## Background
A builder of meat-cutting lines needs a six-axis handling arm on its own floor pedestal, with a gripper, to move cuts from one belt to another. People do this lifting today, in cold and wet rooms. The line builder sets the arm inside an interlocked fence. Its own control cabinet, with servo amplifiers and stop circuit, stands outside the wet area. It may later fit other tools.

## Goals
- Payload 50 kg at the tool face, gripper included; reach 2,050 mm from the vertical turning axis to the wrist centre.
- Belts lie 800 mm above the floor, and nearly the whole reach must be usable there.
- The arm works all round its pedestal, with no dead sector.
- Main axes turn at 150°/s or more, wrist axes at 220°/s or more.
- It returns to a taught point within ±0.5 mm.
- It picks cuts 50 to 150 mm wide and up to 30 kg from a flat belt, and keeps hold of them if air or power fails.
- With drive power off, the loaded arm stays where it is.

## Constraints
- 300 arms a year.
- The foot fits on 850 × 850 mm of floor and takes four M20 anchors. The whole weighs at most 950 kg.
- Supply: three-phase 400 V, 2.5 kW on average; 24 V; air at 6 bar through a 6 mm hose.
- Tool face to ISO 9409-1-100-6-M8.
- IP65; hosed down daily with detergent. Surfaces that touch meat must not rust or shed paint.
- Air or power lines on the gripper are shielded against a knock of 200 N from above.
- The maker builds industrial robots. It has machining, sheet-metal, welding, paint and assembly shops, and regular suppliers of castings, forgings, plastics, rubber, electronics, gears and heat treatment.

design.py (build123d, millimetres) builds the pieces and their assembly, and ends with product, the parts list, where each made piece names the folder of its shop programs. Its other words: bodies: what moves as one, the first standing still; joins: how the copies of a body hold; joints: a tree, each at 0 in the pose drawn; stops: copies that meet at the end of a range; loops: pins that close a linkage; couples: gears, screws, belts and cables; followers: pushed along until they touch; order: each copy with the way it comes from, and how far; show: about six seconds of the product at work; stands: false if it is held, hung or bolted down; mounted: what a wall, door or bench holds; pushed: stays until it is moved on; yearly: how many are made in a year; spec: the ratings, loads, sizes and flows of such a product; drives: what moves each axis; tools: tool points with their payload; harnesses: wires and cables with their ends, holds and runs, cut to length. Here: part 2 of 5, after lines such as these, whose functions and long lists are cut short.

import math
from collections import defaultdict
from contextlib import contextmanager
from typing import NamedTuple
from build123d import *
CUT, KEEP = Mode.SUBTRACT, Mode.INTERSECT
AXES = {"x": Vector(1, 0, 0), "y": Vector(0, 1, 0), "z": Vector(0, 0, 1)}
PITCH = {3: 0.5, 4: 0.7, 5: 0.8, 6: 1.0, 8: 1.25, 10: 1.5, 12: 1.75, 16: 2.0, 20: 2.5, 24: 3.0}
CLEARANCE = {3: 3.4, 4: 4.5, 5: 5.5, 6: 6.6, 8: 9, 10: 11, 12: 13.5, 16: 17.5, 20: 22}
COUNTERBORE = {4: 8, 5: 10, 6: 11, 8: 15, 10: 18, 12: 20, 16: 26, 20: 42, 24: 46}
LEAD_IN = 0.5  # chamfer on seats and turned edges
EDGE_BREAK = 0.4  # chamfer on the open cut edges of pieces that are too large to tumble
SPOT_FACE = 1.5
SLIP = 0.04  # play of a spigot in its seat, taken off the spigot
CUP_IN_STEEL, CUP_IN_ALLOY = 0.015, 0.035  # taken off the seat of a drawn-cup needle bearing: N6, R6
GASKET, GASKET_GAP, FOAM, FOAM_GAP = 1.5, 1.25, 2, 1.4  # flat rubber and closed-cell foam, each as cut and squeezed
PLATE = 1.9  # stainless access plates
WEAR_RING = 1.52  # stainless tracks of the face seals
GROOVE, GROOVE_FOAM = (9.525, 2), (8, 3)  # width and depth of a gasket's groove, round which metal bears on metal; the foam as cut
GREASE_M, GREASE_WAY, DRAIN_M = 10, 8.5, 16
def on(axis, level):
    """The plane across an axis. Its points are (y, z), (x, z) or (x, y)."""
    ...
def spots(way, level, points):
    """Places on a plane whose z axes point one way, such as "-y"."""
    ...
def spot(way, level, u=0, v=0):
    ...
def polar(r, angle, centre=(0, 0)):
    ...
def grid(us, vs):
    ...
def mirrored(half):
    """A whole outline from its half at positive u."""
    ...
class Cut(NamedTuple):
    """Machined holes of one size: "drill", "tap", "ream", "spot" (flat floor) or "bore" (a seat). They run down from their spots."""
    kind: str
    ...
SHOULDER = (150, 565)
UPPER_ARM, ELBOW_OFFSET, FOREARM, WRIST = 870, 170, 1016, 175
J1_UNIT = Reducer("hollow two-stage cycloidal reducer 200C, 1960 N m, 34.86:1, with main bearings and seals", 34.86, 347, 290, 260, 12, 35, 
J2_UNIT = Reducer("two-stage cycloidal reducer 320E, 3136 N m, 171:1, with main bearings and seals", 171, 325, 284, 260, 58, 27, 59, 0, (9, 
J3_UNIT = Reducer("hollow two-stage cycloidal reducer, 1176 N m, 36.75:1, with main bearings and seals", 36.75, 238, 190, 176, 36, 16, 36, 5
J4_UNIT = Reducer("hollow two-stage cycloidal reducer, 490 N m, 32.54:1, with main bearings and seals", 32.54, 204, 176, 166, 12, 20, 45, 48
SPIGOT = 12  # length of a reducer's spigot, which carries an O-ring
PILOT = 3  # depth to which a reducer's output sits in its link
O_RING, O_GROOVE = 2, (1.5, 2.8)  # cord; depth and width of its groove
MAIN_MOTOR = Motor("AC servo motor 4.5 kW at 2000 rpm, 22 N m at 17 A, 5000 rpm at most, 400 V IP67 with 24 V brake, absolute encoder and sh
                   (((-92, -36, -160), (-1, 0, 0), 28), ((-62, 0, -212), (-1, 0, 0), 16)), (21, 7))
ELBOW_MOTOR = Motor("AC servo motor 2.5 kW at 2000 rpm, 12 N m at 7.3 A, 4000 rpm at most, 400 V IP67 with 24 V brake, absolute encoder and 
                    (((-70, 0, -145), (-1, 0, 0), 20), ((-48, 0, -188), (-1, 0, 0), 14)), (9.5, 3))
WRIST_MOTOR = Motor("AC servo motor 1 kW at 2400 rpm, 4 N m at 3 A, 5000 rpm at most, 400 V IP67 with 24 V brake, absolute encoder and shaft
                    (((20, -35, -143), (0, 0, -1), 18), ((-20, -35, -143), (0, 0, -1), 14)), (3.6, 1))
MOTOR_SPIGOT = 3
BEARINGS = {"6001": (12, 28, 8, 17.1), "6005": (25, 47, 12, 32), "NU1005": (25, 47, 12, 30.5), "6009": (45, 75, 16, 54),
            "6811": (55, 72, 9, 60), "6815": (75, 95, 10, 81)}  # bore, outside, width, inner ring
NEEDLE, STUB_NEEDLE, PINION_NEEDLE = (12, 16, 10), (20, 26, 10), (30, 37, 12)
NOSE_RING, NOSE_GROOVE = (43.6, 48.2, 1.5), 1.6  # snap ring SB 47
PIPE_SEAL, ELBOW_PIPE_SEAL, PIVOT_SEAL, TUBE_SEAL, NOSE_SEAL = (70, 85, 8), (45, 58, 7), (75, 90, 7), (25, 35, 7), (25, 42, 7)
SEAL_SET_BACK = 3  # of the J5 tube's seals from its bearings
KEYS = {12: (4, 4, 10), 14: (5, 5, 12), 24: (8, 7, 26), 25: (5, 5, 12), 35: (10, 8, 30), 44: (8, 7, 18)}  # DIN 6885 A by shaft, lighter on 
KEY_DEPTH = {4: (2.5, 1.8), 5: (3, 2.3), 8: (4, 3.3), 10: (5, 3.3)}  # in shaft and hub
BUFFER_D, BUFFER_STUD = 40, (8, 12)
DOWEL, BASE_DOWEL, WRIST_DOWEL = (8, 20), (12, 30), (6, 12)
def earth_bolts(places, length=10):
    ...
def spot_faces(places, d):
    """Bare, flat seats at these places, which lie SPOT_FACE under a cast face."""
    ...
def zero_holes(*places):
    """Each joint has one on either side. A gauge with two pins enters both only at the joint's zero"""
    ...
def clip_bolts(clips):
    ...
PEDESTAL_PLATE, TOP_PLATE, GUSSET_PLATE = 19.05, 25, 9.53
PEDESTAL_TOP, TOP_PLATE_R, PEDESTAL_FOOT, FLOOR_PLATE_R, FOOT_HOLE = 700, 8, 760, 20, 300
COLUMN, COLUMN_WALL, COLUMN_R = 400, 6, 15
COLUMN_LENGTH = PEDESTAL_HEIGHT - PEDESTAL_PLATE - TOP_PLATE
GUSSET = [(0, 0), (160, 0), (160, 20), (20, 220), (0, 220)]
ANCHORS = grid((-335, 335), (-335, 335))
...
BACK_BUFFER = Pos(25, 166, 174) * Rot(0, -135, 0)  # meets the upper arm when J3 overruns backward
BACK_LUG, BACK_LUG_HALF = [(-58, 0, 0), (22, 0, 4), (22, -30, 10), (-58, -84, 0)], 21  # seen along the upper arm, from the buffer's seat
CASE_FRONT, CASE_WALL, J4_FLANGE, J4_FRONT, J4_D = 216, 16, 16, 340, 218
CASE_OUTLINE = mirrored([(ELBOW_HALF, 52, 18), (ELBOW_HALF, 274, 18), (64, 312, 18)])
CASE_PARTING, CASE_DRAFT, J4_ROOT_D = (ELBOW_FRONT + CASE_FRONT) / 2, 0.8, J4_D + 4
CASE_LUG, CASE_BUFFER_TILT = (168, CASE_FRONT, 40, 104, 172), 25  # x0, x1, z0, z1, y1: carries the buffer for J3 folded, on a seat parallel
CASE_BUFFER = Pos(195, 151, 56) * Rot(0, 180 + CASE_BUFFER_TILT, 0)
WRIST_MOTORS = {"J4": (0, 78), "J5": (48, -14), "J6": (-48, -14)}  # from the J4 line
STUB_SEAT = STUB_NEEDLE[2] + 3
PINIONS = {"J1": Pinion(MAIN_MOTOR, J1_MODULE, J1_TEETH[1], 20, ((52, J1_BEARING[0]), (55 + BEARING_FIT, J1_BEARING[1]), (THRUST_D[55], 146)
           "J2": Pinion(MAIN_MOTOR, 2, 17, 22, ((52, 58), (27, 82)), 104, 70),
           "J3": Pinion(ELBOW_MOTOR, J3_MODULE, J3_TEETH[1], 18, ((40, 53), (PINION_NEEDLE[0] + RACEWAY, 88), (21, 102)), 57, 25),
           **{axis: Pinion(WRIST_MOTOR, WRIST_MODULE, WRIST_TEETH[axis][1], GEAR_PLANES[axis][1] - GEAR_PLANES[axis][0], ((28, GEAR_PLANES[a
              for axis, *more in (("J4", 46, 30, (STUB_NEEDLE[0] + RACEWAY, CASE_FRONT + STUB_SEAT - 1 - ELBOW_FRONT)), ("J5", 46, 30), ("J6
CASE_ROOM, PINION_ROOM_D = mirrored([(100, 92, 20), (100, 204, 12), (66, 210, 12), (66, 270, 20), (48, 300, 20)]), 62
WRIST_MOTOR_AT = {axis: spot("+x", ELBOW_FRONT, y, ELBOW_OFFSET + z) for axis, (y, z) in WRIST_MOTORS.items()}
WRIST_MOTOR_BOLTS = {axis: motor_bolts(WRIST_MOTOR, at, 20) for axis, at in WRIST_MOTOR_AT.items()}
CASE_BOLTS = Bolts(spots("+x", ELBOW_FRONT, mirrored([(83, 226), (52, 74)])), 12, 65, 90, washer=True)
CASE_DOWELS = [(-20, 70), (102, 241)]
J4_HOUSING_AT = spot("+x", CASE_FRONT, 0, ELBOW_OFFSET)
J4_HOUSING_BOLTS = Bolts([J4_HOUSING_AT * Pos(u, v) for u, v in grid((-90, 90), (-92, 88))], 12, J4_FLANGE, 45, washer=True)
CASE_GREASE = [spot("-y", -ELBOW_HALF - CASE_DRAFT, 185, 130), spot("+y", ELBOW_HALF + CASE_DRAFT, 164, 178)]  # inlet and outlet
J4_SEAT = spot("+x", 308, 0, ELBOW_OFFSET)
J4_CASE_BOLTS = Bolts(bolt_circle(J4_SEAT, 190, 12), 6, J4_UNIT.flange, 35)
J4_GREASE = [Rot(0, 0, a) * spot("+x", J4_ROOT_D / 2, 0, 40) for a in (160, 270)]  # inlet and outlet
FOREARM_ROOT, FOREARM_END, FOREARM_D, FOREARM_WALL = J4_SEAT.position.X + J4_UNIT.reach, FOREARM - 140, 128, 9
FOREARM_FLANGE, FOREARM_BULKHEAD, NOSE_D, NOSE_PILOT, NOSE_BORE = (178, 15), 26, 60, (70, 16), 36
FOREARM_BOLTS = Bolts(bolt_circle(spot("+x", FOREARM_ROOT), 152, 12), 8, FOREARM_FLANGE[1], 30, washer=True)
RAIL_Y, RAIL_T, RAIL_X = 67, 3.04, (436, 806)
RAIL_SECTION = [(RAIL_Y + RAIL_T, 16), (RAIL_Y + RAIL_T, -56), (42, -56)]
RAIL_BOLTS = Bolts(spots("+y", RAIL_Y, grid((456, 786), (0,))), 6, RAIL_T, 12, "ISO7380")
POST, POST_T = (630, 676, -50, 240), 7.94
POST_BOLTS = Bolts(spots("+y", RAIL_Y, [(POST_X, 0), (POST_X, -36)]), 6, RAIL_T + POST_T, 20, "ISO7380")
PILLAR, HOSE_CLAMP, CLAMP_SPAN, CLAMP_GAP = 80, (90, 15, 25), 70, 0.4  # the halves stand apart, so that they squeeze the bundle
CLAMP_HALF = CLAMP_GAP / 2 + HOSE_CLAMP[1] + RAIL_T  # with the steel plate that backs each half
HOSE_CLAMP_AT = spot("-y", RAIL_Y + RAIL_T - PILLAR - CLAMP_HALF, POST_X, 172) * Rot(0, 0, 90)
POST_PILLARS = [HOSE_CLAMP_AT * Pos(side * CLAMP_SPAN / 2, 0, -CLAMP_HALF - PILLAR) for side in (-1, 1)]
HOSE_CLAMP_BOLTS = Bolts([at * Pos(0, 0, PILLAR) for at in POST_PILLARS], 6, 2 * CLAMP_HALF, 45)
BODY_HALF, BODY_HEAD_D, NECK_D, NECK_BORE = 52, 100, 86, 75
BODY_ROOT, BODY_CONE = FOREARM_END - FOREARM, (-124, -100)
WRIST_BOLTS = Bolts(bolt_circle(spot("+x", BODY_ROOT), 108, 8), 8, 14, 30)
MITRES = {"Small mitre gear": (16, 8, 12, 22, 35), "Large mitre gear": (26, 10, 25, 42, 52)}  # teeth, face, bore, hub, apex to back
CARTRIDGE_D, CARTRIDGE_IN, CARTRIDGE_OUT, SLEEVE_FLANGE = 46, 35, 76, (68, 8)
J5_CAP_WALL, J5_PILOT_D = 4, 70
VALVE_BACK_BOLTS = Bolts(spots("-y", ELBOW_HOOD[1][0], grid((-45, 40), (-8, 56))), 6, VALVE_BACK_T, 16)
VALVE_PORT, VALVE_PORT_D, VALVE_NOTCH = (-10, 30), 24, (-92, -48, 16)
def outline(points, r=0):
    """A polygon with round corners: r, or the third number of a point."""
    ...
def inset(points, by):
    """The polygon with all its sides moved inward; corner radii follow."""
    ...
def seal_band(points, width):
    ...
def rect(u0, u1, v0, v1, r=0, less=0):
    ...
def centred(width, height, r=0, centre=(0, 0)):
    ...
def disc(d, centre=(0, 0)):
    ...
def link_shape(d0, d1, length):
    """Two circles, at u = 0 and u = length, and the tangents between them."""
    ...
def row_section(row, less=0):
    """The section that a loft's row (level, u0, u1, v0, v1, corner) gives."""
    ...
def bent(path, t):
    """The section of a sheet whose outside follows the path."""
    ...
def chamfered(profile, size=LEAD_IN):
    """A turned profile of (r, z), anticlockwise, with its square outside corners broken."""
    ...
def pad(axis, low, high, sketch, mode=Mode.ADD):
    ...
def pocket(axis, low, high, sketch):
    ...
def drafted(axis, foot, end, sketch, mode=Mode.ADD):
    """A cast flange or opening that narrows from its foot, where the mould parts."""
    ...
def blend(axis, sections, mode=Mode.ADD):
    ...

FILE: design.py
def crown(axis, foot, top, edge, mode=Mode.ADD):
    """A drafted body between two sections (level, sketch), with its top edge rounded."""
    with BuildPart() as body:
        blend(axis, [foot, top])
        ends = body.faces().sort_by(Axis((0, 0, 0), AXES[axis]))
        fillet(ends[-1 if top[0] > foot[0] else 0].edges(), edge)
    add(body.part, mode=mode)


def spin(profile, at=Location(), mode=Mode.ADD):
    revolve(at * (Plane.XZ * outline(profile)), Axis.Z.located(at), mode=mode)


def point_length(d, angle=140):
    return d / 2 / math.tan(math.radians(angle / 2))


def tap_drill(m):
    return round(m - PITCH[m] + 0.01, 1)


def pilot_d(cut):
    if cut.kind == "ream":
        return round(cut.d - (0.2 if cut.d <= 13 else 0.5), 1)
    return tap_drill(cut.d) if cut.kind == "tap" else cut.d


def pilot_depth(cut):
    """How deep the drill goes at its full diameter."""
    return cut.depth + {"tap": 2 * PITCH.get(cut.d, 0), "ream": 1}.get(cut.kind, 0)


def machine(cuts):
    tools = []
    for cut in cuts:
        r, depth, pilot, deep = cut.d / 2, cut.depth, pilot_d(cut), pilot_depth(cut)
        if cut.kind == "bore":
            wall = [(r + LEAD_IN, 0), (r, -LEAD_IN), (r, -depth), (0, -depth)]
        elif cut.kind == "spot":
            wall = [(r, 0), (r, -depth), (0, -depth)]
        elif cut.kind == "drill":
            wall = [(r, 0), (r, -depth), (0, -depth - point_length(cut.d, cut.point))]
        elif cut.kind == "ream":
            wall = [(r, 0), (r, -deep), (pilot / 2, -deep), (0, -deep - point_length(pilot, cut.point))]
        else:
            wall = [(r, 0), (r, -depth), (pilot / 2, -depth), (pilot / 2, -deep), (0, -deep - point_length(pilot))]
        tool = Solid.revolve(Plane.XZ * outline([(0, 0), *wall]), 360, Axis.Z)
        tools += [at * tool for at in cut.spots]
    if tools:
        add(tools, mode=CUT)


def keyway(d, low, high):
    width = KEYS[d][0]
    pocket("z", low, high, rect(0, d / 2 + KEY_DEPTH[width][1], -width / 2, width / 2))


def key_shape(d, z):
    width, _, length = KEYS[d]
    return Pos(0, z - (length - width) / 2) * Rot(0, 0, 90) * link_shape(width, width, length - width)


def keyseat(d, z):
    pocket("x", d / 2 - KEY_DEPTH[KEYS[d][0]][0], d, key_shape(d, z))


def seat(at, d, depth, above=0):
    return [Cut("bore", [at * Pos(0, 0, above)], d, depth)]


def motor_seat(motor, at):
    return seat(at * Rot(180, 0, 0), motor.spigot_d, MOTOR_SPIGOT + O_GROOVE[0])


def pipe_seat(at, d, depth):
    """A bore with a recess for an O-ring at its mouth."""
    return seat(at, d + 2 * O_GROOVE[0], O_GROOVE[1]) + seat(at, d, depth - O_GROOVE[1], -O_GROOVE[1])


def dowel_holes(way, level, points, dowel=DOWEL):
    return [Cut("ream", spots(way, level, points), dowel[0], dowel[1] / 2 + 0.5)]


def buffer_holes(places):
    return [Cut("tap", places, BUFFER_STUD[0], BUFFER_STUD[1] + 2)]


def flat_piece(axis, low, high, sketch, cuts=(), windows=(), broken=False):
    with BuildPart() as plate:
        pad(axis, low, high, sketch)
        if broken:
            chamfer(plate.faces().filter_by(on(axis, low)).edges(), EDGE_BREAK)
        for window in windows:
            pocket(axis, low, high, window)
        machine(cuts)
    return plate.part


def turned_piece(profile, cuts=()):
    with BuildPart() as piece:
        spin(profile)
        machine(cuts)
    return piece.part


def machined(casting, cuts):
    with BuildPart() as piece:
        add(casting)
        machine(cuts)
    return piece.part


# ---- Pedestal: stainless plate and tube, TIG welded all round
def floor_plate_shape():
    return (centred(PEDESTAL_FOOT, PEDESTAL_FOOT, FLOOR_PLATE_R) - disc(FOOT_HOLE)).face()


def make_floor_plate():
    return flat_piece("z", 0, PEDESTAL_PLATE, floor_plate_shape(), ANCHOR_HOLES, broken=True)


ANCHOR_HOLES = [Cut("drill", spots("+z", PEDESTAL_PLATE, ANCHORS), 22, PEDESTAL_PLATE + 1)]


def make_column():
    inner = COLUMN - 2 * COLUMN_WALL
    return flat_piece("z", 0, COLUMN_LENGTH, centred(COLUMN, COLUMN, COLUMN_R), windows=[centred(inner, inner, COLUMN_R - COLUMN_WALL)])


def make_gusset():
    return flat_piece("y", -GUSSET_PLATE / 2, GUSSET_PLATE / 2, outline(GUSSET))


TOP_PLATE_CUTS = BASE_BOLTS.taps() + dowel_holes("+z", 0, BASE_DOWELS, BASE_DOWEL) + [Cut("tap", [PEDESTAL_DRAIN], GREASE_M, TOP_PLATE + 1)]


def make_top_plate():
    return flat_piece("z", -TOP_PLATE, 0, centred(PEDESTAL_TOP, PEDESTAL_TOP, TOP_PLATE_R), TOP_PLATE_CUTS, broken=True)


# ---- Base
def base_block(x0, x1, half, low, top, draft=2):
    with BuildPart() as block:
        pad("x", x0 - draft, x1 + draft, outline(mirrored([(half + draft, low, 0), (half, top, 8)])))
        pad("y", -BASE_HALF, BASE_HALF, outline([(x0 - draft, low), (x1 + draft, low), (x1, top), (x0, top)]), KEEP)
    return block.part


def foot_shape(less=0):
    return outline([(BASE_REAR, less - BASE_HALF, 0), (BASE_FRONT - less, less - BASE_HALF, 20), (BASE_FRONT - less, BASE_HALF - less, 20), (BASE_REAR, BASE_HALF - less, 0)])


def base_form(wall=0):
    """The base's outside above its foot, or with a wall the room in it."""
    rear, low, top = BASE_REAR + 2 * wall, -10 if wall else BASE_FOOT - 1, BASE_DRUM[2][1] - wall
    with BuildPart() as form:
        spin([(0, low), (BASE_DRUM[0][0] - wall, low), (BASE_DRUM[1][0] - wall, BASE_DRUM[1][1] - wall / 2, 30), (BASE_DRUM[2][0] - wall, top), (0, top)])
        pad("x", rear, -50, outline(mirrored([(BASE_SIDE + 8 - wall, low, 0), (BASE_SIDE + 6 - wall, BASE_SHOULDER + 2 - wall / 2, 10), (BASE_RIDGE - wall / 2, BASE_TOP - wall, 10)])))
        for x0, x1, half in ((rear, BASE_BLOCKS[0][1] - wall, BLOCK_HALF - 2 * wall), (BASE_BLOCKS[1][0] + wall, BASE_BLOCKS[1][1] - wall, BLOCK_HALF - 2 * wall), (-100, 180, BASE_SIDE - wall)):
            add(base_block(x0, x1, half, low, BASE_SHOULDER - 2 * wall))
        pocket("x", rear - 10, rear, centred(600, 600))
    return form.part


def base_casting():
    with BuildPart() as room:
        add(base_form(BASE_WALL))
        pocket("z", POT_UNDER, BASE_TOP, disc(POT_D + 2 * BASE_WALL))
        for angle in (45, 135, 225, 315):
            pocket("z", 12, BASE_TOP, Rot(0, 0, angle) * rect(135, 400, -BASE_RIB / 2, BASE_RIB / 2))
        for top, centres in ((BASE_SHOULDER, LIFTING_EYES), (BASE_TOP, RIDGE_HOLES)):
            for centre in centres:
                pocket("z", top - ROOF_BOSS_DEPTH, top, disc(ROOF_BOSS_D, centre))
        pocket("z", STOP_BOSS[1], BASE_TOP, rect(BASE_REAR, -POT_D / 2, -STOP_BOSS[0], STOP_BOSS[0]))
        pocket("z", POT_UNDER, BASE_SHOULDER, rect(POT_D / 2, BASE_FRONT, -BASE_RIB, BASE_RIB))
    with BuildPart() as base:
        blend("z", [(0, foot_shape()), (BASE_FOOT, foot_shape(0.5))])
        add(base_form())
        for centre in BASE_HORNS:
            crown("z", (BASE_SHOULDER - 1, centred(HORN[0] + 4, HORN[1] + 4, 8, centre)), (HORN[2], centred(*HORN[:2], 8, centre)), 4)
        add(room.part, mode=CUT)
        pocket("z", J1_FLOOR + PILOT, BASE_DRUM[2][1], disc(POT_D))
        pocket("x", BASE_REAR, BASE_REAR + 30, rect(*BASE_WINDOW, 20))
    return base.part


EYE_SEATS = spots("+z", BASE_SHOULDER - SPOT_FACE, LIFTING_EYES)
LIFTING_HOLES = spot_faces(EYE_SEATS, EYE_SEAT_D) + [Cut("tap", EYE_SEATS, 16, 30)] + [
    Cut("tap", spots(way, y, grid((-225, 196), (42, 70))), 12, 14) for way, y in (("+y", BLOCK_HALF + 2), ("-y", -BLOCK_HALF - 2))]
STOP_HOLES = spot_faces(STOP_BOLT.spots, COUNTERBORE[STOP_BOLT.m]) + STOP_BOLT.taps() + [Cut("tap", spots("+z", HORN[2], BASE_HORNS) + spots("+z", BASE_TOP, RIDGE_HOLES), 16, 28)]
BASE_CUTS = (seat(spot("+z", J1_FLOOR + PILOT), J1_UNIT.output_d, PILOT) + pipe_seat(spot("-z", POT_UNDER), PIPE_D, J1_FLOOR - POT_UNDER + PILOT) + [BASE_TOOLING]
             + spot_faces(BASE_EARTH.spots, COUNTERBORE[J1_OUTPUT_BOLTS.m]) + BASE_EARTH.taps() + dowel_holes("-z", 0, BASE_DOWELS, BASE_DOWEL)
             + BASE_BOLTS.holes(1) + J1_OUTPUT_BOLTS.holes(1) + PIPE_BOLTS.taps() + BOX_BOLTS.taps() + clip_bolts(BASE_CLIPS).taps() + STOP_HOLES + LIFTING_HOLES)
BASE_JIG = [Cut("drill", [J1_DRAIN], tap_drill(DRAIN_M), J1_DRAIN.position.X - GREASE_OUTLETS["J1"][0] + 6, 118), Cut("tap", [J1_DRAIN], DRAIN_M, 14),
            Cut("drill", [POT_DRAIN], GREASE_WAY, POT_DRAIN.position.X - POT_D / 2 + 3, 118), Cut("tap", [POT_DRAIN, *BASE_TOOLING.spots], GREASE_M, 14),
            Cut("drill", [spot("+z", J1_FLOOR, *GREASE_OUTLETS["J1"])], 8, J1_FLOOR - J1_DRAIN.position.Z), *zero_holes(spot("-y", -BASE_DRUM[0][0] + 1, 0, 60))]


def make_base():
    with BuildPart() as base:
        add(base_casting())
        pocket("z", 0, GROOVE[1], seal_band(FOOT_SEAL, GROOVE[0]))
        machine(BASE_CUTS + BASE_JIG)
    return base.part


def make_foot_gasket():
    return flat_piece("z", 0, GROOVE_FOAM[1], seal_band(FOOT_SEAL, GROOVE_FOAM[0]))


WEAR_RINGS = {"J1": (POT_D + 4, 2 * BASE_DRUM[2][0]), "J2": (J2_UNIT.flange_d + 2, CHEEK_D), "J3": (J3_UNIT.flange_d + 2, BARREL_D), "J4": (J4_UNIT.flange_d + 2, J4_D + 2)}


def wear_ring_rim(axis):
    r = WEAR_RINGS[axis][1] / 2
    return [(r - EDGE_BREAK, 0), (r, EDGE_BREAK), (r, WEAR_RING - EDGE_BREAK), (r - EDGE_BREAK, WEAR_RING)]


def make_wear_ring(axis):
    r = WEAR_RINGS[axis][0] / 2
    return turned_piece([(r, 0), *wear_ring_rim(axis), (r, WEAR_RING)])


# ---- Connector box: welded stainless sheet
BOX_SEAL = inset(BOX_SECTION, 4)  # the gasket's middle line, inside the screws


def box_flange_shape():
    return (outline(BOX_FLANGE, 3) - outline(inset(BOX_SECTION, 12), 10)).face()


def make_box_flange():
    with BuildPart() as flange:
        pad("x", BOX_FRONT, BASE_REAR, box_flange_shape())
        chamfer(flange.faces().filter_by(Plane.YZ).edges(), EDGE_BREAK)
        pocket("x", BASE_REAR - GROOVE[1], BASE_REAR, seal_band(BOX_SEAL, GROOVE[0]))
        machine(BOX_BOLTS.holes())
    return flange.part


def make_box_gasket():
    return flat_piece("x", BASE_REAR - GROOVE_FOAM[1], BASE_REAR, seal_band(BOX_SEAL, GROOVE_FOAM[0]))


def make_box_hood():
    with BuildPart() as hood:
        pad("x", BOX_REAR, BOX_FRONT, bent(BOX_SECTION, BOX_SHEET))
        extrude(BATTERY_AT * centred(*BATTERY_WINDOW), BOX_SHEET, both=True, mode=CUT)
        machine(BATTERY_BOLTS.holes() + BATTERY_LID_BOLTS.holes())
    return hood.part


BOX_FLOOR_TAPS = [Cut("tap", [BOX_DRAIN], GREASE_M, BOX_FLOOR_T + 1)]


def make_box_floor():
    half, low = BOX_SECTION[0]
    return flat_piece("z", low, low + BOX_FLOOR_T, rect(BOX_REAR, BOX_FRONT, BOX_SHEET - half, half - BOX_SHEET), BOX_FLOOR_TAPS)


BOX_EARTH = earth_bolts(spots("+x", BOX_REAR + EARTH_BAR_T, EARTH_STUDS), 8)
CONNECTOR_PLATE_TAPS = SOCKET_BOLTS.taps() + [Cut("tap", BOARD_POSTS, 3, 8)]


def make_earth_bar():
    return flat_piece("x", BOX_REAR, BOX_REAR + EARTH_BAR_T, rect(*EARTH_BAR, 3), [Cut("tap", BOX_EARTH.spots, BOX_EARTH.m, EARTH_BAR_T + 1)])


def connector_plate_shape():
    windows = [centred(*POWER_CUTOUT, 3, POWER_SOCKET), disc(SIGNAL_CUTOUT + 0.3, SIGNAL_SOCKET), disc(AIR_CUTOUT + 0.3, AIR_INLET)]
    return (outline(inset(BOX_SECTION, -BOX_SHEET), 4) - windows).face()


def make_connector_plate():
    return flat_piece("x", BOX_FACE, BOX_REAR, connector_plate_shape(), CONNECTOR_PLATE_TAPS, broken=True)


def make_encoder_board():
    return flat_piece("z", 0, BOARD[2], centred(*BOARD[:2]), windows=[disc(3.2, at) for at in BOARD_HOLES])


# ---- Turret
def turret_form(wall=0):
    """Bowl, spine and motor shelf, or with a wall the room in them."""
    right, deck, shelf = SPINE_RIGHT + 1.5 * wall, DECK - wall, DECK - SHELF_THICK * bool(wall)
    roof = Pos(0, 0, SPINE_TOP) * Rot(0, -SPINE_SLOPE, 0) * (Plane.YZ * outline([(-300, -wall, 0), (SPINE_LEFT - 28 - wall, -wall, SPINE_EDGE), (SPINE_LEFT + 22 - wall, -40 - wall, 0), (300, 200, 0), (-300, 200, 0)]))
    (x0, y0), (x1, y1) = SPINE_REAR
    with BuildPart() as form:
        blend("z", [(row[0], row_section(row, wall)) for row in BOWL])
        blend("z", [(262, centred(90 - 2 * wall, 90 - 2 * wall, 30, J1_MOTOR_XY)), (DECK - SHELF_THICK + 6, centred(SHELF - 2 * wall, SHELF - 2 * (SHELF_LEDGE + wall), 24, J1_MOTOR_XY))])
        pad("z", DECK - SHELF_THICK + 6, DECK, centred(SHELF - 2 * wall, SHELF - 2 * wall, 24, J1_MOTOR_XY))
        pocket("x", -400, 400, rect(-400, right, shelf, 800))
        pocket("x", -400, RECESS_REAR + 30, outline([(SPINE_LEFT - wall, 800, 0), (SPINE_LEFT - wall, 430 - wall, 50), (175, deck, 0), (400, deck, 0), (400, 800, 0)]))
        pocket("y", RECESS_WALL - wall, 400, outline([(RECESS_REAR - wall, 800, 0), (RECESS_REAR - wall, deck, 28 + wall), (400, deck, 0), (400, 800, 0)]))
        pocket("y", CHEEK_FACE - 2 * wall, 400, outline(inset(ARM_RELIEF, -2 * wall)))
        pocket("z", 300, 800, outline([(2 * x0 - x1 + wall, 2 * y0 - y1), (2 * x1 - x0 + wall, 2 * y1 - y0), (-500, 0)]))
        extrude(roof, 500, both=True, mode=CUT)
    return form.part


def turret_room():
    with BuildPart() as room:
        add(turret_form(TURRET_WALL))
        pocket("z", 200, TURRET_FLOOR, disc(600))
        pocket("z", 200, DECK, disc(TOWER_D - 2, J1_MOTOR_XY))
        pocket("y", -100, 100, disc(CHEEK_D - 16, SHOULDER))
        pocket("y", -100, 100, rect(-20, 400, SHOULDER[1], 900))
        pocket("y", -100, 100, rect(190, 400, 370, 900))
        pocket("x", DOG_BOSS[1], STOP_R, disc(DOG_BOSS[0], (0, DOG_PIVOT)))
        pocket("y", TURRET_CLIPS[0].position.Y, RECESS_WALL, disc(CLIP_BOSS_D, CLIP_BOSS_XZ))
        pad("y", 120, CABLE_ARM_Y + 10, rect(*CABLE_PORT, 16))
        pad("y", SPINE_RIGHT - 10, 0, outline(SPINE_WINDOW, 10))
        pad("y", 0, RECESS_WALL + 1, rect(*SIDE_PLATE, 10, PLATE_LAP))
        pad("z", DECK - 30, DECK + 1, rect(*DECK_PLATE, 10, PLATE_LAP))
    return room.part


def turret_casting():
    foot, right = SKIRT_FOOT, SPINE_RIGHT
    with BuildPart() as turret:
        add(turret_form())
        pocket("y", -100, 100, rect(30, 400, SHOULDER[1], 900))
        spin([(0, foot), (SKIRT_D / 2, foot), (SKIRT_D / 2 + 2, SKIRT_TOP, 5), (0, SKIRT_TOP)])
        spin([(0, foot), (TOWER_FOOT[0] / 2, foot), (TOWER_D / 2, foot + TOWER_FOOT[1]), (TOWER_D / 2, 330), (0, 330)], Pos(*J1_MOTOR_XY))
        pad("y", right, WEB_LEFT, outline(CHEEK_WEB))
        pad("y", right, CHEEK_FACE, disc(CHEEK_D, SHOULDER))
        pad("y", 150, CABLE_ARM_Y, outline(CABLE_PAD))
        pad("y", RECESS_WALL - 1, STOP_LEDGE[4], rect(*STOP_LEDGE[:4], 5))
        pad("x", DOG_BOSS[1], DOG_AT.position.X - 2, outline(DOG_PAD, 6))
        pad("x", 190, DOG_AT.position.X, disc(2 * DOG_HALF - 2, (0, DOG_PIVOT)))
        for side in (1, -1):
            pad("x", 190, STOP_R + DOG_ROOM / 2, outline([(side * y, z) for y, z in DOG_LUG], 4))
        add(turret_room(), mode=CUT)
        pocket("z", foot, GEAR_ROOM[1], disc(GEAR_ROOM[0]))
        pocket("z", foot, TURRET_FLOOR + 1, disc(PIPE_D + 6))
        pocket("z", CENTRE_GEAR_Z - 4.5, DECK, disc(TOWER_BORE, J1_MOTOR_XY))
        pocket("y", J2_SEAT.position.Y - J2_UNIT.back - 3, 100, disc(J2_UNIT.spigot_d - 9, SHOULDER))
        pocket("y", J2_SEAT.position.Y + 3, 100, disc(J2_UNIT.flange_d - 4, SHOULDER))
        pocket("y", right, 0, disc(J2_MOTOR_BORE, SHOULDER))
    return turret.part


TURRET_TOOLING = [Cut("tap", J1_GREASE, GREASE_M, TURRET_FLOOR - GEAR_ROOM[1] + 3)]
TURRET_CUTS = (seat(J1_SEAT, J1_UNIT.spigot_d, SPIGOT + 1) + seat(spot("-z", GEAR_ROOM[1]), *PIPE_SEAL[1:]) + J1_CASE_BOLTS.taps()
               + seat(spot("+y", CHEEK_FACE, *SHOULDER), J2_UNIT.flange_d + 2, CHEEK_FACE - J2_SEAT.position.Y) + seat(J2_SEAT, J2_UNIT.spigot_d, SPIGOT + 1) + J2_CASE_BOLTS.taps()
               + seat(spot("+z", DECK, *J1_MOTOR_XY), MAIN_MOTOR.spigot_d, QUILL_FLANGE[1]) + motor_seat(MAIN_MOTOR, J2_MOTOR_AT) + J1_MOTOR_BOLTS.taps() + J2_MOTOR_BOLTS.taps()
               + seat(J2_SEAT, J2_UNIT.spigot_d - 5, J2_UNIT.back + 1 - SPIGOT, -SPIGOT - 1) + HOOD_BOLTS.taps() + dowel_holes("+y", CABLE_ARM_Y, CABLE_ARM_DOWELS))

TURRET_JIG = (QUILL_BOLTS.taps() + CABLE_ARM_BOLTS.taps() + SIDE_PLATE_BOLTS.taps() + DECK_PLATE_BOLTS.taps() + clip_bolts(TURRET_CLIPS).taps() + buffer_holes(TURRET_BUFFERS)
              + [Cut("drill", [TURRET_DRAIN, *J2_GREASE], GREASE_WAY, 42, 118), Cut("tap", [TURRET_DRAIN, TURRET_BREATHER, *J2_GREASE], GREASE_M, 14)]
              + [Cut("ream", [DOG_AT], DOG_SCREW[0], DOG_SUNK - 1, 118), Cut("tap", [DOG_AT], DOG_THREAD[0], DOG_SUNK + DOG_THREAD[1] + 4)]
              + zero_holes(spot("-y", -SKIRT_D / 2 - 1, 0, 222), spot("+x", SHOULDER[0] + CHEEK_D / 2, 20, SHOULDER[1])))


def make_turret():
    return machined(turret_casting(), TURRET_TOOLING + TURRET_CUTS + TURRET_JIG)


DOG_EYE = [Cut("ream", [spot("+z", DOG_T)], DOG_SCREW[0], DOG_T + 1)]


def make_stop_dog():
    return flat_piece("z", 0, DOG_T, outline(DOG), DOG_EYE)


def access_plate(axis, level, sketch, bolts):
    return flat_piece(axis, level + FOAM_GAP, level + FOAM_GAP + PLATE, sketch, bolts.holes())


def access_gasket(axis, level, box, bolts):
    return flat_piece(axis, level, level + FOAM, rect(*box, 5), bolts.holes(), [rect(*box, 10, PLATE_LAP)])


def make_side_plate():
    return access_plate("y", RECESS_WALL, rect(*SIDE_PLATE, 5), SIDE_PLATE_BOLTS)


def make_side_gasket():
    return access_gasket("y", RECESS_WALL, SIDE_PLATE, SIDE_PLATE_BOLTS)


def make_deck_plate():
    return access_plate("z", DECK, rect(*DECK_PLATE, 5), DECK_PLATE_BOLTS)


def make_deck_gasket():
    return access_gasket("z", DECK, DECK_PLATE, DECK_PLATE_BOLTS)


HOOD_FACE = SPINE_RIGHT - GASKET_GAP
HOOD_NOTCH = (J1_MOTOR_XY[0] - MAIN_MOTOR.square / 2 - 4, J1_MOTOR_XY[0] + MAIN_MOTOR.square / 2 + 4, J1_MOTOR_XY[1] - MAIN_MOTOR.square / 2 - 4, 0)


def hood_flange_shape():
    return (outline(inset(HOOD_RIM, -HOOD_LAP)) & rect(-400, 400, DECK + HOOD_FOAM[1], 800)).face()


def hood_sill_shape(end):
    return ((rect(*HOOD_NOTCH, 23, -HOOD_SILL[0]) - rect(*HOOD_NOTCH, 12)) & rect(-400, 400, -400, end)).face()


def shoulder_hood_casting():
    with BuildPart() as hood:
        crown("y", (HOOD_FACE - 1, outline(HOOD_RIM)), (HOOD_END, outline(HOOD_CROWN)), 32)
        drafted("y", HOOD_FACE, HOOD_FACE - HOOD_FLANGE, hood_flange_shape())
        crown("y", (HOOD_FACE + 4, outline(inset(HOOD_RIM, SHOULDER_WALL))), (HOOD_END + SHOULDER_WALL, outline(inset(HOOD_CROWN, SHOULDER_WALL))), 32 - SHOULDER_WALL, CUT)
        pocket("z", DECK, DECK + 20, rect(*HOOD_NOTCH, 12))
        pad("z", DECK + HOOD_FOAM[1], DECK + HOOD_SILL[1], hood_sill_shape(HOOD_FACE))
    return hood.part


def make_shoulder_hood():
    return machined(shoulder_hood_casting(), HOOD_BOLTS.holes())


def make_shoulder_gasket():
    return flat_piece("y", SPINE_RIGHT - GASKET, SPINE_RIGHT, hood_flange_shape(), HOOD_BOLTS.holes(), [outline(inset(HOOD_RIM, HOOD_WALL)), rect(*HOOD_NOTCH[:2], DECK, DECK + 20)])


def make_sill_gasket():
    return flat_piece("z", DECK, DECK + HOOD_FOAM[0], hood_sill_shape(SPINE_RIGHT))


def cable_arm_shape():
    return (outline(inset(CABLE_ARM, -1)) + [disc(LUG_D, lug) for lug in CABLE_LUGS]).face()


def cable_arm_blank():
    return flat_piece("y", CABLE_ARM_Y, CABLE_COVER_Y, cable_arm_shape(), CABLE_ARM_BOLTS.holes(), [rect(*CABLE_PORT, 16), disc(PIVOT_SEAL[0] - 3, SHOULDER)])


def make_cable_arm():
    return machined(cable_arm_blank(), CABLE_ARM_SEATS + CABLE_ARM_TAPS)


def make_cable_cover_gasket():
    return flat_piece("y", CABLE_COVER_Y, CABLE_COVER_Y + GASKET, cable_arm_shape(), CABLE_COVER_BOLTS.holes(), [outline(inset(CABLE_ARM, HOOD_WALL))])


CABLE_ARM_CLIPS = [spot("+y", CABLE_COVER_Y, 24, 452) * Rot(0, 0, -49)]
CABLE_ARM_SEATS = seat(spot("+y", CABLE_COVER_Y, *SHOULDER), PIVOT_SEAL[0], CABLE_ARM_T + 0.5) + [Cut("ream", spots("+y", CABLE_COVER_Y, CABLE_ARM_DOWELS), DOWEL[0], CABLE_ARM_T + 0.5)]
CABLE_ARM_TAPS = CABLE_COVER_BOLTS.taps() + HUB_SLEEVE_BOLTS.taps() + clip_bolts(CABLE_ARM_CLIPS).taps()


def cable_cover_casting():
    with BuildPart() as cover:
        crown("y", (CABLE_COVER_Y + 8, outline(CABLE_ARM)), (CABLE_COVER_TOP, outline(CABLE_CROWN)), 14)
        drafted("y", CABLE_COVER_FACE, CABLE_COVER_SEAT, outline(inset(CABLE_ARM, -1)))
        for lug in CABLE_LUGS:
            drafted("y", CABLE_COVER_FACE, CABLE_COVER_SEAT + SPOT_FACE, disc(LUG_D, lug))
        crown("y", (CABLE_COVER_Y + 8, outline(inset(CABLE_ARM, HOOD_WALL + 1))), (CABLE_COVER_TOP - HOOD_WALL, outline(inset(CABLE_CROWN, HOOD_WALL))), 9, CUT)
        pocket("y", CABLE_COVER_Y, CABLE_COVER_Y + 8, outline(inset(CABLE_ARM, HOOD_WALL)))
    return cover.part


LUG_SEATS = spot_faces(spots("+y", CABLE_COVER_SEAT, CABLE_LUGS), LUG_SEAT_D)


def make_cable_cover():
    return machined(cable_cover_casting(), LUG_SEATS + CABLE_COVER_BOLTS.holes())


# ---- Upper arm
def arm_shape(less):
    """The upper arm seen along its joints."""
    foot, neck = polar(BOSS_R - less, 14), polar(HEAD_R - less, -6, (0, UPPER_ARM))
    flank = Edge.make_spline([Vector(foot), *(Vector(half - less, z) for half, z in ARM_WAIST), Vector(neck)], tangents=[polar(1, 104), polar(1, 84)],
                             parameters=[35, *(z for _, z in ARM_WAIST), UPPER_ARM - 10], scale=False)
    boss = Edge.make_three_point_arc((-foot[0], foot[1]), (0, less - BOSS_R), foot)
    head = Edge.make_three_point_arc(neck, (0, UPPER_ARM + HEAD_R - less), (-neck[0], neck[1]))
    return Face(Wire([boss, flank, head, flank.mirror(Plane.YZ)]))


def arm_outer_side(wall=0):
    """All that lies outside the arm's crowned face, in (y, z)."""
    points = [Vector(y - wall, z) for y, z in ((BOSS_OUT, 40), (200, 250), (SHAFT_OUT, 520), (HEAD_OUT, HEAD_FOOT))]
    rest = [points[-1], (HEAD_OUT - wall, 1100), (300, 1100), (300, -250), (BOSS_OUT - wall, -250), points[0]]
    return Face(Wire([Edge.make_spline(points, tangents=[(0, 1), (0, 1)]), *Wire.make_polygon(rest, close=False).edges()]))


def arm_inner_side(wall=0):
    return outline([(0, -250, 0), (BOSS_IN + wall, -250, 0), (BOSS_IN + wall, 235, 150), (SHAFT_IN + wall, 420, 300), (SHAFT_IN + wall, HEAD_FOOT - 16, 0),
                    (HEAD_IN + wall, HEAD_FOOT - 4, 0), (HEAD_IN + wall, 1100, 0), (0, 1100, 0)])


def arm_pocket(angle, less):
    r0, r1 = POCKET_R[0] + less, POCKET_R[1] - less
    fan = outline([polar(2 * less, angle), polar(300, angle - POCKET_SPAN), polar(300, angle + POCKET_SPAN)])
    shape = ((Rot(0, 0, angle + 180) * (disc(2 * r1) - disc(2 * r0))) & fan).face()
    return shape.fillet_2d(18, shape.vertices())


def arm_form():
    with BuildPart() as arm:
        blend("y", [(BOSS_IN - 5, arm_shape(0)), (SHAFT_OUT + 3, arm_shape(ARM_DRAFT))])
        pocket("x", -200, 200, arm_outer_side())
        fillet([edge for edge in arm.edges() if edge.bounding_box().min.Y > BOSS_OUT - 5], ARM_EDGE)
        pocket("x", -200, 200, arm_inner_side())
        blend("y", [(BOSS_OUT - 5, rect(*ARM_PLATE, 12, -7)), (ARM_PAD, rect(*ARM_PLATE, 8, -3))])
        blend("y", [(BOSS_IN + 5, outline(inset(ARM_LUG, -2), 6)), (ARM_LUG_END, outline(ARM_LUG, 4))])
        blend("y", [(BOSS_IN + 5, outline(inset(ARM_LUG, -7), 11)), (BOSS_IN - 7, outline(ARM_LUG, 4))])
        blend("y", [(BOSS_OUT - 5, disc(HUB_BORE + 24)), (HUB_END, disc(HUB_BORE + 20))])
        for angle in ARM_POCKETS:
            blend("y", [(POCKET_FLOOR, arm_pocket(angle, 3)), (BOSS_OUT + 12, arm_pocket(angle, 0))], CUT)
    return arm.part


def arm_room():
    with BuildPart() as room:
        blend("y", [(BOSS_IN - 5, arm_shape(ARM_WALL)), (SHAFT_OUT + 3, arm_shape(ARM_DRAFT + ARM_WALL))])
        pad("z", 135, HEAD_FOOT - 20, centred(400, 600), KEEP)
        pocket("x", -200, 200, arm_outer_side(ARM_WALL))
        pocket("x", -200, 200, arm_inner_side(ARM_WALL))
        pocket("y", BOSS_IN, ARM_CLIP_PAD, rect(-36, 44, 200, 236, 6))
        pocket("y", BOSS_IN, ARM_CLIP_PAD, rect(*ARM_LUG_PAD, 6))
        pad("y", HUB_FLOOR, CABLE_ARM_Y, disc(HUB_BORE))
        pad("z", 0, 140, rect(-DUCT_HALF, DUCT_HALF, HUB_FLOOR + 2, BOSS_OUT - ARM_WALL, 8))
        pad("y", BOSS_OUT - 15, ARM_PAD + 10, rect(*ARM_PLATE, 10, PLATE_LAP + 3))
        pad("z", HEAD_FOOT - 30, HEAD_CHANNEL[2] + 3, rect(*HEAD_TUNNEL, 8))
        pad("y", HEAD_FLOOR, HEAD_OUT + 1, rect(*HEAD_CHANNEL, 8))
    return room.part


def arm_casting():
    with BuildPart() as arm:
        add(arm_form())
        add(arm_room(), mode=CUT)
        blend("y", [(HEAD_FLOOR, disc(HEAD_POCKET_D - 4, (0, UPPER_ARM))), (HEAD_OUT + 1, disc(HEAD_POCKET_D, (0, UPPER_ARM)))], CUT)
        for level, z in ((BOSS_IN, 0), (HEAD_IN, UPPER_ARM)):
            blend("y", [(level - 6, disc(FACE_RELIEF[0] + 4, (0, z))), (level + PILOT + FACE_RELIEF[1], disc(FACE_RELIEF[0], (0, z)))], CUT)
        pocket("y", HEAD_IN, HEAD_FLOOR, disc(ELBOW_PIPE_D - 6, (0, UPPER_ARM)))
        for centre in SPOKE_CORES:
            crown("y", (BOSS_IN - 1, disc(SPOKE_CORE_D, centre)), (BOSS_OUT - 14, disc(SPOKE_CORE_D - 6, centre)), 10, CUT)
    return arm.part


ARM_EARTH_SEAT = spot_faces(ARM_EARTH.spots, 16)
# Ten of the reducers' screw holes are opened in the seats, for the heads of the screws that hold it on the mill
ARM_HOLDS = [Cut("drill", [at * Rot(180, 0, 0) for at in bolts.spots[first::step]], COUNTERBORE[bolts.m], 5, 118)
             for bolts, first, step in ((J2_OUTPUT_BOLTS, 4, 6), (J2_OUTPUT_BOLTS, 5, 6), (J3_OUTPUT_BOLTS, 0, 3))]
ARM_CUTS = (seat(spot("-y", BOSS_IN), J2_UNIT.output_d, PILOT) + seat(spot("-y", HEAD_IN, 0, UPPER_ARM), J3_UNIT.output_d, PILOT)
            + J2_OUTPUT_BOLTS.holes(1) + J3_OUTPUT_BOLTS.holes(1) + ARM_PLATE_BOLTS.taps() + ELBOW_PLATE_BOLTS.taps() + ELBOW_PIPE_BOLTS.taps()
            + seat(spot("+y", HEAD_FLOOR, 0, UPPER_ARM), ELBOW_PIPE_FLANGE[0] + 1, ELBOW_PIPE_SUNK) + pipe_seat(ELBOW_PIPE_AT * Rot(180, 0, 0), ELBOW_PIPE_D, 12.5)
            + seat(spot("+y", HUB_END), *PIVOT_SEAL[1:]) + clip_bolts(ARM_CLIPS).taps() + ARM_EARTH_SEAT + ARM_EARTH.taps()
            + [Cut("drill", ARM_GREASE, GREASE_WAY, POCKET_FLOOR - BOSS_IN), Cut("tap", ARM_GREASE, GREASE_M, 14)]
            + zero_holes(spot("+x", BOSS_R - 1, 105, 0), spot("+x", HEAD_R - 5.5, 165, UPPER_ARM)) + ARM_HOLDS)


def make_upper_arm():
    return machined(arm_casting(), ARM_CUTS)


def elbow_plate_shape():
    a, b = polar(ELBOW_PLATE_R, -9, (0, UPPER_ARM)), (90, HEAD_FOOT + 2)
    sides = Wire.make_polygon([(-a[0], a[1]), (-b[0], b[1]), b, a], close=False)
    return Face(Wire([Edge.make_three_point_arc(a, (0, UPPER_ARM + ELBOW_PLATE_R), (-a[0], a[1])), *sides.edges()]))


def make_arm_plate():
    return access_plate("y", ARM_PAD, rect(*ARM_PLATE, 5), ARM_PLATE_BOLTS)


def make_arm_gasket():
    return access_gasket("y", ARM_PAD, ARM_PLATE, ARM_PLATE_BOLTS)


def make_elbow_plate():
    return access_plate("y", HEAD_OUT, elbow_plate_shape(), ELBOW_PLATE_BOLTS)


def make_elbow_plate_gasket():
    return flat_piece("y", HEAD_OUT, HEAD_OUT + FOAM, elbow_plate_shape(), ELBOW_PLATE_BOLTS.holes(), [disc(HEAD_POCKET_D, (0, UPPER_ARM)), rect(*HEAD_CHANNEL, 8)])


# ---- Elbow
def elbow_casting():
    front, right = ELBOW_FRONT, -ELBOW_HALF
    with BuildPart() as elbow:
        pad("z", TRAY_UNDER, 300, outline([(TRAY_REAR, -ELBOW_HALF + 1, 12), (front, -ELBOW_HALF + 1, 0), (front, ELBOW_HALF, 0), (TRAY_REAR, ELBOW_HALF, 12)]))
        extrude(SEAM.offset(-SEAM_RIM) * rect(SEAM_REAR, 200, -SEAM_HALF, SEAM_HALF, 14), 30, dir=SEAM.z_dir)
        extrude(BACK_BUFFER * (Plane.YZ * outline(BACK_LUG)), BACK_LUG_HALF, both=True)
        extrude(SEAM * centred(800, 400), 300, dir=SEAM.z_dir, mode=CUT)
        pocket("x", front, 300, centred(400, 800))
        pocket("y", -SEAM_HALF - 1, -ELBOW_HALF, row_section(HOUSE[1], -3))
        pad("y", -ELBOW_HALF + 1, ELBOW_HALF, outline(ELBOW_CHIN))
        pad("y", BARREL_ROOT - 1, BARREL_FACE, disc(BARREL_D))
        crown("y", (-ELBOW_HALF + 18, row_section(HOUSE[1])), (BARREL_ROOT, row_section(HOUSE[0])), 5)
        pad("y", right, -ELBOW_HALF + 18, row_section(HOUSE[1]))
        crown("x", (-125, rect(*HOUSE_PAD[:4], 12, -9)), (HOUSE_PAD[4], rect(*HOUSE_PAD[:4], 8)), 4)
        # rooms for the wrist motors, the J3 motor, its reducer and the cables
        pocket("z", TRAY_FLOOR, 320, outline([(TRAY_REAR + 14, -60), (-60, -TRAY_HALF), (95, -TRAY_HALF), (95, TRAY_HALF), (-60, TRAY_HALF), (TRAY_REAR + 14, 60)], 6))
        pocket("x", 80, front, outline(mirrored([(TRAY_HALF, TRAY_FLOOR), (TRAY_HALF, 205), (49, 205), (49, 320)]), 5))
        pocket("y", right - 1, J3_SHELF[0], rect(-140, 92, -113, 89, 84))
        pocket("y", *J3_SHELF, outline(SHELF_WINDOW))
        pocket("y", J3_SHELF[1], J3_BULKHEAD[0], disc(196, (0, -10)) - disc(J3_TOWER_D, J3_MOTOR_XZ))
        pocket("y", J3_SHELF[0], J3_NEEDLE_Y, disc(PINIONS["J3"].shank[0][0] + 8, J3_MOTOR_XZ))
        pocket("y", J3_NEEDLE_Y, J3_BULKHEAD[1], disc(PINION_NEEDLE[1] - 6, J3_MOTOR_XZ))
        pocket("y", *J3_BULKHEAD, disc(ELBOW_PIPE_D + 6))
        pocket("y", J3_BULKHEAD[1], 200, disc(J3_UNIT.spigot_d - 6))
        pocket("y", J3_SEAT.position.Y + 3, 200, disc(J3_UNIT.flange_d - 4))
        pocket("z", 70, TRAY_FLOOR + 1, outline([(TRAY_PORT[0], TRAY_PORT[3]), (TRAY_PORT[0], -60), (-60, TRAY_PORT[2]), (TRAY_PORT[1], TRAY_PORT[2]), (TRAY_PORT[1], TRAY_PORT[3])], 6))
    return elbow.part


ELBOW_CUTS = (seat(spot("+y", BARREL_FACE), J3_UNIT.flange_d + 2, BARREL_FACE - J3_SEAT.position.Y) + seat(J3_SEAT, J3_UNIT.spigot_d, SPIGOT + 1) + J3_CASE_BOLTS.taps()
              + motor_seat(ELBOW_MOTOR, J3_MOTOR_AT) + J3_MOTOR_BOLTS.taps() + ELBOW_HOOD_BOLTS.taps() + WRIST_HOOD_BOLTS.taps()
              + seat(spot("+y", J3_BULKHEAD[1]), *ELBOW_PIPE_SEAL[1:]) + seat(spot("+y", J3_BULKHEAD[1], *J3_MOTOR_XZ), PINION_NEEDLE[1] - CUP_IN_ALLOY, J3_BULKHEAD[1] - J3_NEEDLE_Y + 1)
              + CASE_BOLTS.taps() + dowel_holes("+x", ELBOW_FRONT, CASE_DOWELS))
ELBOW_JIG = (BAND_BOLTS.taps() + clip_bolts([ELBOW_CLIP]).taps() + buffer_holes([BACK_BUFFER]) + [Cut("tap", J3_GREASE, GREASE_M, 41), ELBOW_TOOLING]
             + zero_holes(spot("+x", BARREL_D / 2, 100, 0)))


def make_elbow_housing():
    return machined(elbow_casting(), ELBOW_CUTS + ELBOW_JIG)


def make_wear_band():
    (a, b), r = BAND_ARC, BARREL_D / 2
    inner, outer = ([polar(radius, angle) for angle in (a, (a + b) / 2, b)] for radius in (r, r + BAND_T))
    section = Face(Wire([Edge.make_three_point_arc(*inner), Edge.make_line(inner[2], outer[2]), Edge.make_three_point_arc(*outer), Edge.make_line(outer[0], inner[0])]))
    return flat_piece("y", *BAND_Y, section, BAND_BOLTS.holes())


def elbow_hood_casting():
    rim, end = ELBOW_HOOD
    with BuildPart() as hood:
        crown("y", (rim[0] - 1, row_section(rim)), (end[0], row_section(end)), 24)
        drafted("y", rim[0], rim[0] - HOOD_FLANGE, row_section(HOUSE[1]))
        crown("y", (rim[0] + 4, row_section(rim, HOOD_WALL)), (end[0] + 11, row_section(end, HOOD_WALL)), 19, CUT)
        drafted("y", end[0] + 12, end[0], disc(VALVE_PORT_D + 6, VALVE_PORT), CUT)
    return hood.part


ELBOW_HOOD_CUTS = ELBOW_HOOD_BOLTS.holes() + VALVE_BACK_BOLTS.taps()


def make_elbow_hood():
    return machined(elbow_hood_casting(), ELBOW_HOOD_CUTS)


def make_elbow_hood_gasket():
    return flat_piece("y", -ELBOW_HALF - GASKET, -ELBOW_HALF, row_section(HOUSE[1]), ELBOW_HOOD_BOLTS.holes(), [row_section(ELBOW_HOOD[0], 2)])


def wrist_hood_form(wall=0):
    with BuildPart() as form:
        pad("z", 60, 330, rect(-200, 200, -200, 200))
        for (x, y, z), (a, b, c) in WRIST_HOOD_FACETS:
            for side in (1, -1) if b else (1,):
                split(bisect_by=Plane((x, side * y, z), z_dir=(a, side * b, c)).offset(-wall), keep=Keep.BOTTOM)
        split(bisect_by=SEAM.offset(-6 if wall else GASKET_GAP + 1), keep=Keep.TOP)
    return form.part


def wrist_hood_casting():
    with BuildPart() as hood:
        add(wrist_hood_form())
        extrude(SEAM.offset(GASKET_GAP) * rect(SEAM_REAR, 200, -SEAM_HALF, SEAM_HALF, 14), HOOD_FLANGE, dir=SEAM.z_dir)
        add(wrist_hood_form(HOOD_WALL), mode=CUT)
        pocket("x", ELBOW_FRONT - HOOD_STRIP[1], 300, centred(400, 800))
    return hood.part


def make_wrist_motor_hood():
    return machined(wrist_hood_casting(), WRIST_HOOD_BOLTS.holes())


def make_hood_strip():
    with BuildPart() as strip:
        extrude(wrist_hood_casting().faces().sort_by(Axis.X)[-1], HOOD_STRIP[0], dir=AXES["x"])
        pad("x", 0, CASE_FRONT, rect(-ELBOW_HALF, ELBOW_HALF, 0, 400), KEEP)
    return strip.part


def make_wrist_hood_gasket():
    half = [(SEAM_GASKET_END, SEAM_HALF, 0), (SEAM_REAR, SEAM_HALF, 14)]
    window = [(160, 104), (-76, 104), (-116, 60)]
    return flat_piece("z", 0, GASKET, outline(half + [(u, -v, r) for u, v, r in half[::-1]]), WRIST_HOOD_BOLTS.seen_from(SEAM.location).holes(),
                      [outline(window + [(u, -v) for u, v in window[::-1]])])


def gear_case_casting():
    with BuildPart() as case:
        pad("x", CASE_LUG[0], CASE_LUG[1], rect(80, CASE_LUG[4], *CASE_LUG[2:4], 5))
        split(bisect_by=Plane(CASE_BUFFER), keep=Keep.BOTTOM)
        for face in (ELBOW_FRONT, CASE_FRONT):
            blend("x", [(CASE_PARTING, outline(inset(CASE_OUTLINE, -CASE_DRAFT))), (face, outline(CASE_OUTLINE))])
        crown("x", (CASE_FRONT, outline(CASE_ROOM)), (ELBOW_FRONT + CASE_WALL, outline(inset(CASE_ROOM, 2))), 4, CUT)
        for y, z in WRIST_MOTORS.values():
            pocket("x", ELBOW_FRONT, CASE_FRONT, disc(PINION_ROOM_D, (y, ELBOW_OFFSET + z)))
    return case.part


GEAR_CASE_CUTS = ([cut for axis, at in WRIST_MOTOR_AT.items() for cut in motor_seat(WRIST_MOTOR, at) + WRIST_MOTOR_BOLTS[axis].taps()]
                  + CASE_BOLTS.holes(CASE_FRONT - ELBOW_FRONT - CASE_BOLTS.grip) + J4_HOUSING_BOLTS.taps()
                  + dowel_holes("-x", ELBOW_FRONT, CASE_DOWELS) + dowel_holes("+x", CASE_FRONT, CASE_DOWELS))
GEAR_CASE_JIG = buffer_holes([CASE_BUFFER]) + [Cut("tap", CASE_GREASE, GREASE_M, 18)]


def make_gear_case():
    return machined(gear_case_casting(), GEAR_CASE_CUTS + GEAR_CASE_JIG)


J4_LENGTH, J4_SEAT_Z = J4_FRONT - CASE_FRONT, J4_SEAT.position.X - CASE_FRONT
J4_WEB = BEARINGS["6009"][2] + 6

def j4_housing_casting():
    with BuildPart() as housing:
        drafted("z", 0, J4_FLANGE, Pos(0, -ELBOW_OFFSET) * outline(CASE_OUTLINE))
        spin([(0, J4_FLANGE), (J4_ROOT_D / 2, J4_FLANGE), (J4_D / 2, J4_LENGTH), (0, J4_LENGTH)])
        lip, mouth = J4_UNIT.spigot_d / 2 - 3, J4_UNIT.flange_d / 2 - 2
        spin([(0, 0), (33, 0), (33, J4_WEB), (J4_D / 2 - 10, J4_WEB, 8), (J4_D / 2 - 10, J4_SEAT_Z - 42, 8), (lip, J4_SEAT_Z - 26),
              (lip, J4_SEAT_Z + 3), (mouth, J4_SEAT_Z + 3), (mouth, J4_LENGTH), (0, J4_LENGTH)], mode=CUT)
        for at in J4_GREASE:
            extrude(at * Pos(0, 0, -4) * rect(-11, 11, -24, 11, 8), -12)
    return housing.part


J4_HOUSING_CUTS = (seat(spot("+z", J4_LENGTH), J4_UNIT.flange_d + 2, J4_LENGTH - J4_SEAT_Z) + seat(spot("+z", J4_SEAT_Z), J4_UNIT.spigot_d, SPIGOT + 1)
                   + seat(spot("-z", 0), *BEARINGS["6009"][1:3]) + J4_CASE_BOLTS.seen_from(J4_HOUSING_AT).taps() + J4_HOUSING_BOLTS.seen_from(J4_HOUSING_AT).holes()
                   + dowel_holes("-z", 0, [(y, z - ELBOW_OFFSET) for y, z in CASE_DOWELS]) + seat(spot("-z", 0, *WRIST_MOTORS["J4"]), STUB_NEEDLE[1] - CUP_IN_ALLOY, STUB_SEAT))
J4_HOUSING_JIG = [Cut("tap", J4_GREASE, GREASE_M, 20)] + zero_holes(spot("-x", -J4_D / 2 - 1, 0, J4_SEAT_Z - 8))


def make_j4_housing():
    return machined(j4_housing_casting(), J4_HOUSING_CUTS + J4_HOUSING_JIG)


# ---- Forearm
NOSE_END = FOREARM - MITRES["Large mitre gear"][4]
NOSE_TIP = NOSE_END + 4  # holds the snap ring before the bearing
NOSE_SEAL_X = NOSE_END - BEARINGS["6005"][2] - SEAL_SET_BACK


def forearm_profile(stock=0):
    """(r, x), anticlockwise; with stock, as cast."""
    (flange_d, flange), r, root = FOREARM_FLANGE, FOREARM_D / 2, FOREARM_ROOT
    seat_d, seat_width = BEARINGS["6005"][1:3]
    pilot_r, seal_floor = (NOSE_PILOT[0] - SLIP) / 2, NOSE_SEAL_X - NOSE_SEAL[2]
    outside = [(flange_d / 2, root - PILOT - stock), (flange_d / 2, root + flange), (r + 3, root + flange), (r, root + flange + 30), (r, FOREARM_END + stock),
               (pilot_r + stock, FOREARM_END + stock), (pilot_r + stock, FOREARM_END + NOSE_PILOT[1]), (NOSE_D / 2 + stock, FOREARM_END + NOSE_PILOT[1] + 10), (NOSE_D / 2 + stock, NOSE_TIP + stock)]
    room = [(NOSE_BORE / 2, FOREARM_END - FOREARM_BULKHEAD), (r - FOREARM_WALL - 8, FOREARM_END - FOREARM_BULKHEAD), (r - FOREARM_WALL, FOREARM_END - FOREARM_BULKHEAD - 8)]
    if stock:
        return outside + [(NOSE_BORE / 2, NOSE_TIP + stock)] + room + [(r - FOREARM_WALL, root - PILOT - stock)]
    nose = [(seat_d / 2, NOSE_TIP), (seat_d / 2, NOSE_END - seat_width), (NOSE_SEAL[1] / 2, NOSE_END - seat_width), (NOSE_SEAL[1] / 2, seal_floor), (NOSE_BORE / 2, seal_floor)]
    return chamfered(outside + nose + room + [(r - FOREARM_WALL, root), (J4_UNIT.output_d / 2, root), (J4_UNIT.output_d / 2, root - PILOT)])


def forearm_casting(stock=0):
    with BuildPart() as forearm:
        spin(forearm_profile(stock), spot("+x", 0) * Rot(0, 0, 90))
        for at in RAIL_BOLTS.spots + POST_BOLTS.spots:
            depth = 30 if at.position.Z < -1 else 18
            spin([(0, -depth), (11, -depth), (10, 0), (0, 0)], at)
    return forearm.part


FOREARM_CUTS = (FOREARM_BOLTS.holes() + WRIST_BOLTS.seen_from(Pos(-FOREARM, 0, 0)).taps() + RAIL_BOLTS.taps() + POST_BOLTS.taps()
                + zero_holes(spot("-y", -FOREARM_FLANGE[0] / 2, FOREARM_ROOT + FOREARM_FLANGE[1] / 2, 0)))


def make_forearm():
    with BuildPart() as forearm:
        add(forearm_casting())
        pocket("x", NOSE_END, NOSE_END + NOSE_GROOVE, disc(NOSE_RING[1]))
        machine(FOREARM_CUTS)
    return forearm.part


def make_hose_rail():
    return flat_piece("x", *RAIL_X, bent(RAIL_SECTION, RAIL_T), RAIL_BOLTS.holes() + POST_BOLTS.holes())


POST_SPARE = Pos(0, 0, -CLAMP_SPAN) * min(POST_PILLARS, key=lambda at: at.position.Z)  # to set the clamp one step lower
POST_TAPS = [Cut("tap", [*POST_PILLARS, POST_SPARE], HOSE_CLAMP_BOLTS.m, POST_T + 1)]


def make_hose_post():
    return flat_piece("y", RAIL_Y + RAIL_T, RAIL_Y + RAIL_T + POST_T, rect(*POST, 6), POST_BOLTS.holes() + POST_TAPS)


CLAMP_GROOVE = Cut("spot", [spot("+y", HOSE_CLAMP[2] / 2)], 12.7, HOSE_CLAMP[2] + 0.5)
CLAMP_HOLES = Cut("drill", spots("-z", CLAMP_GAP / 2, mirrored([(CLAMP_SPAN / 2, 0)])), CLEARANCE[HOSE_CLAMP_BOLTS.m], HOSE_CLAMP[1] + 0.5)


def make_hose_clamp():
    length, thickness, width = HOSE_CLAMP
    return flat_piece("z", CLAMP_GAP / 2, CLAMP_GAP / 2 + thickness, centred(length, width), [CLAMP_GROOVE, CLAMP_HOLES])


def make_clamp_plate():
    return flat_piece("z", CLAMP_HALF - RAIL_T, CLAMP_HALF, centred(*HOSE_CLAMP[::2], 2), HOSE_CLAMP_BOLTS.seen_from(HOSE_CLAMP_AT).holes())


# ---- Wrist
def wrist_body_casting():
    along = spot("+x", 0)
    with BuildPart() as body:
        spin([(0, BODY_ROOT), (FOREARM_D / 2, BODY_ROOT), (FOREARM_D / 2, BODY_CONE[0], 6), (NECK_D / 2, BODY_CONE[1], 12), (NECK_D / 2, 0), (0, 0)], along)
        pad("y", -BODY_HALF, BODY_HALF, disc(BODY_HEAD_D))
        mouth, step = NOSE_PILOT[0] / 2 - 3, BODY_ROOT + NOSE_PILOT[1] + 2
        spin([(0, BODY_ROOT), (mouth, BODY_ROOT), (mouth, step), (NECK_BORE / 2, step), (NECK_BORE / 2, -22), (24, -12), (0, -12)], along, CUT)
        pocket("y", -BODY_HALF, CARTRIDGE_IN - 1, disc(J5_PILOT_D - 6))
        pocket("y", 0, BODY_HALF, disc(CARTRIDGE_D - 6))
        for at in WRIST_BOLTS.spots:
            y, z, wide = at.position.Y, at.position.Z, COUNTERBORE[WRIST_BOLTS.m]
            pocket("x", BODY_ROOT + WRIST_BOLTS.grip, BODY_CONE[1], Pos(y, z) * Rot(0, 0, math.degrees(math.atan2(z, y))) * link_shape(wide, wide + 6, wide))
    return body.part
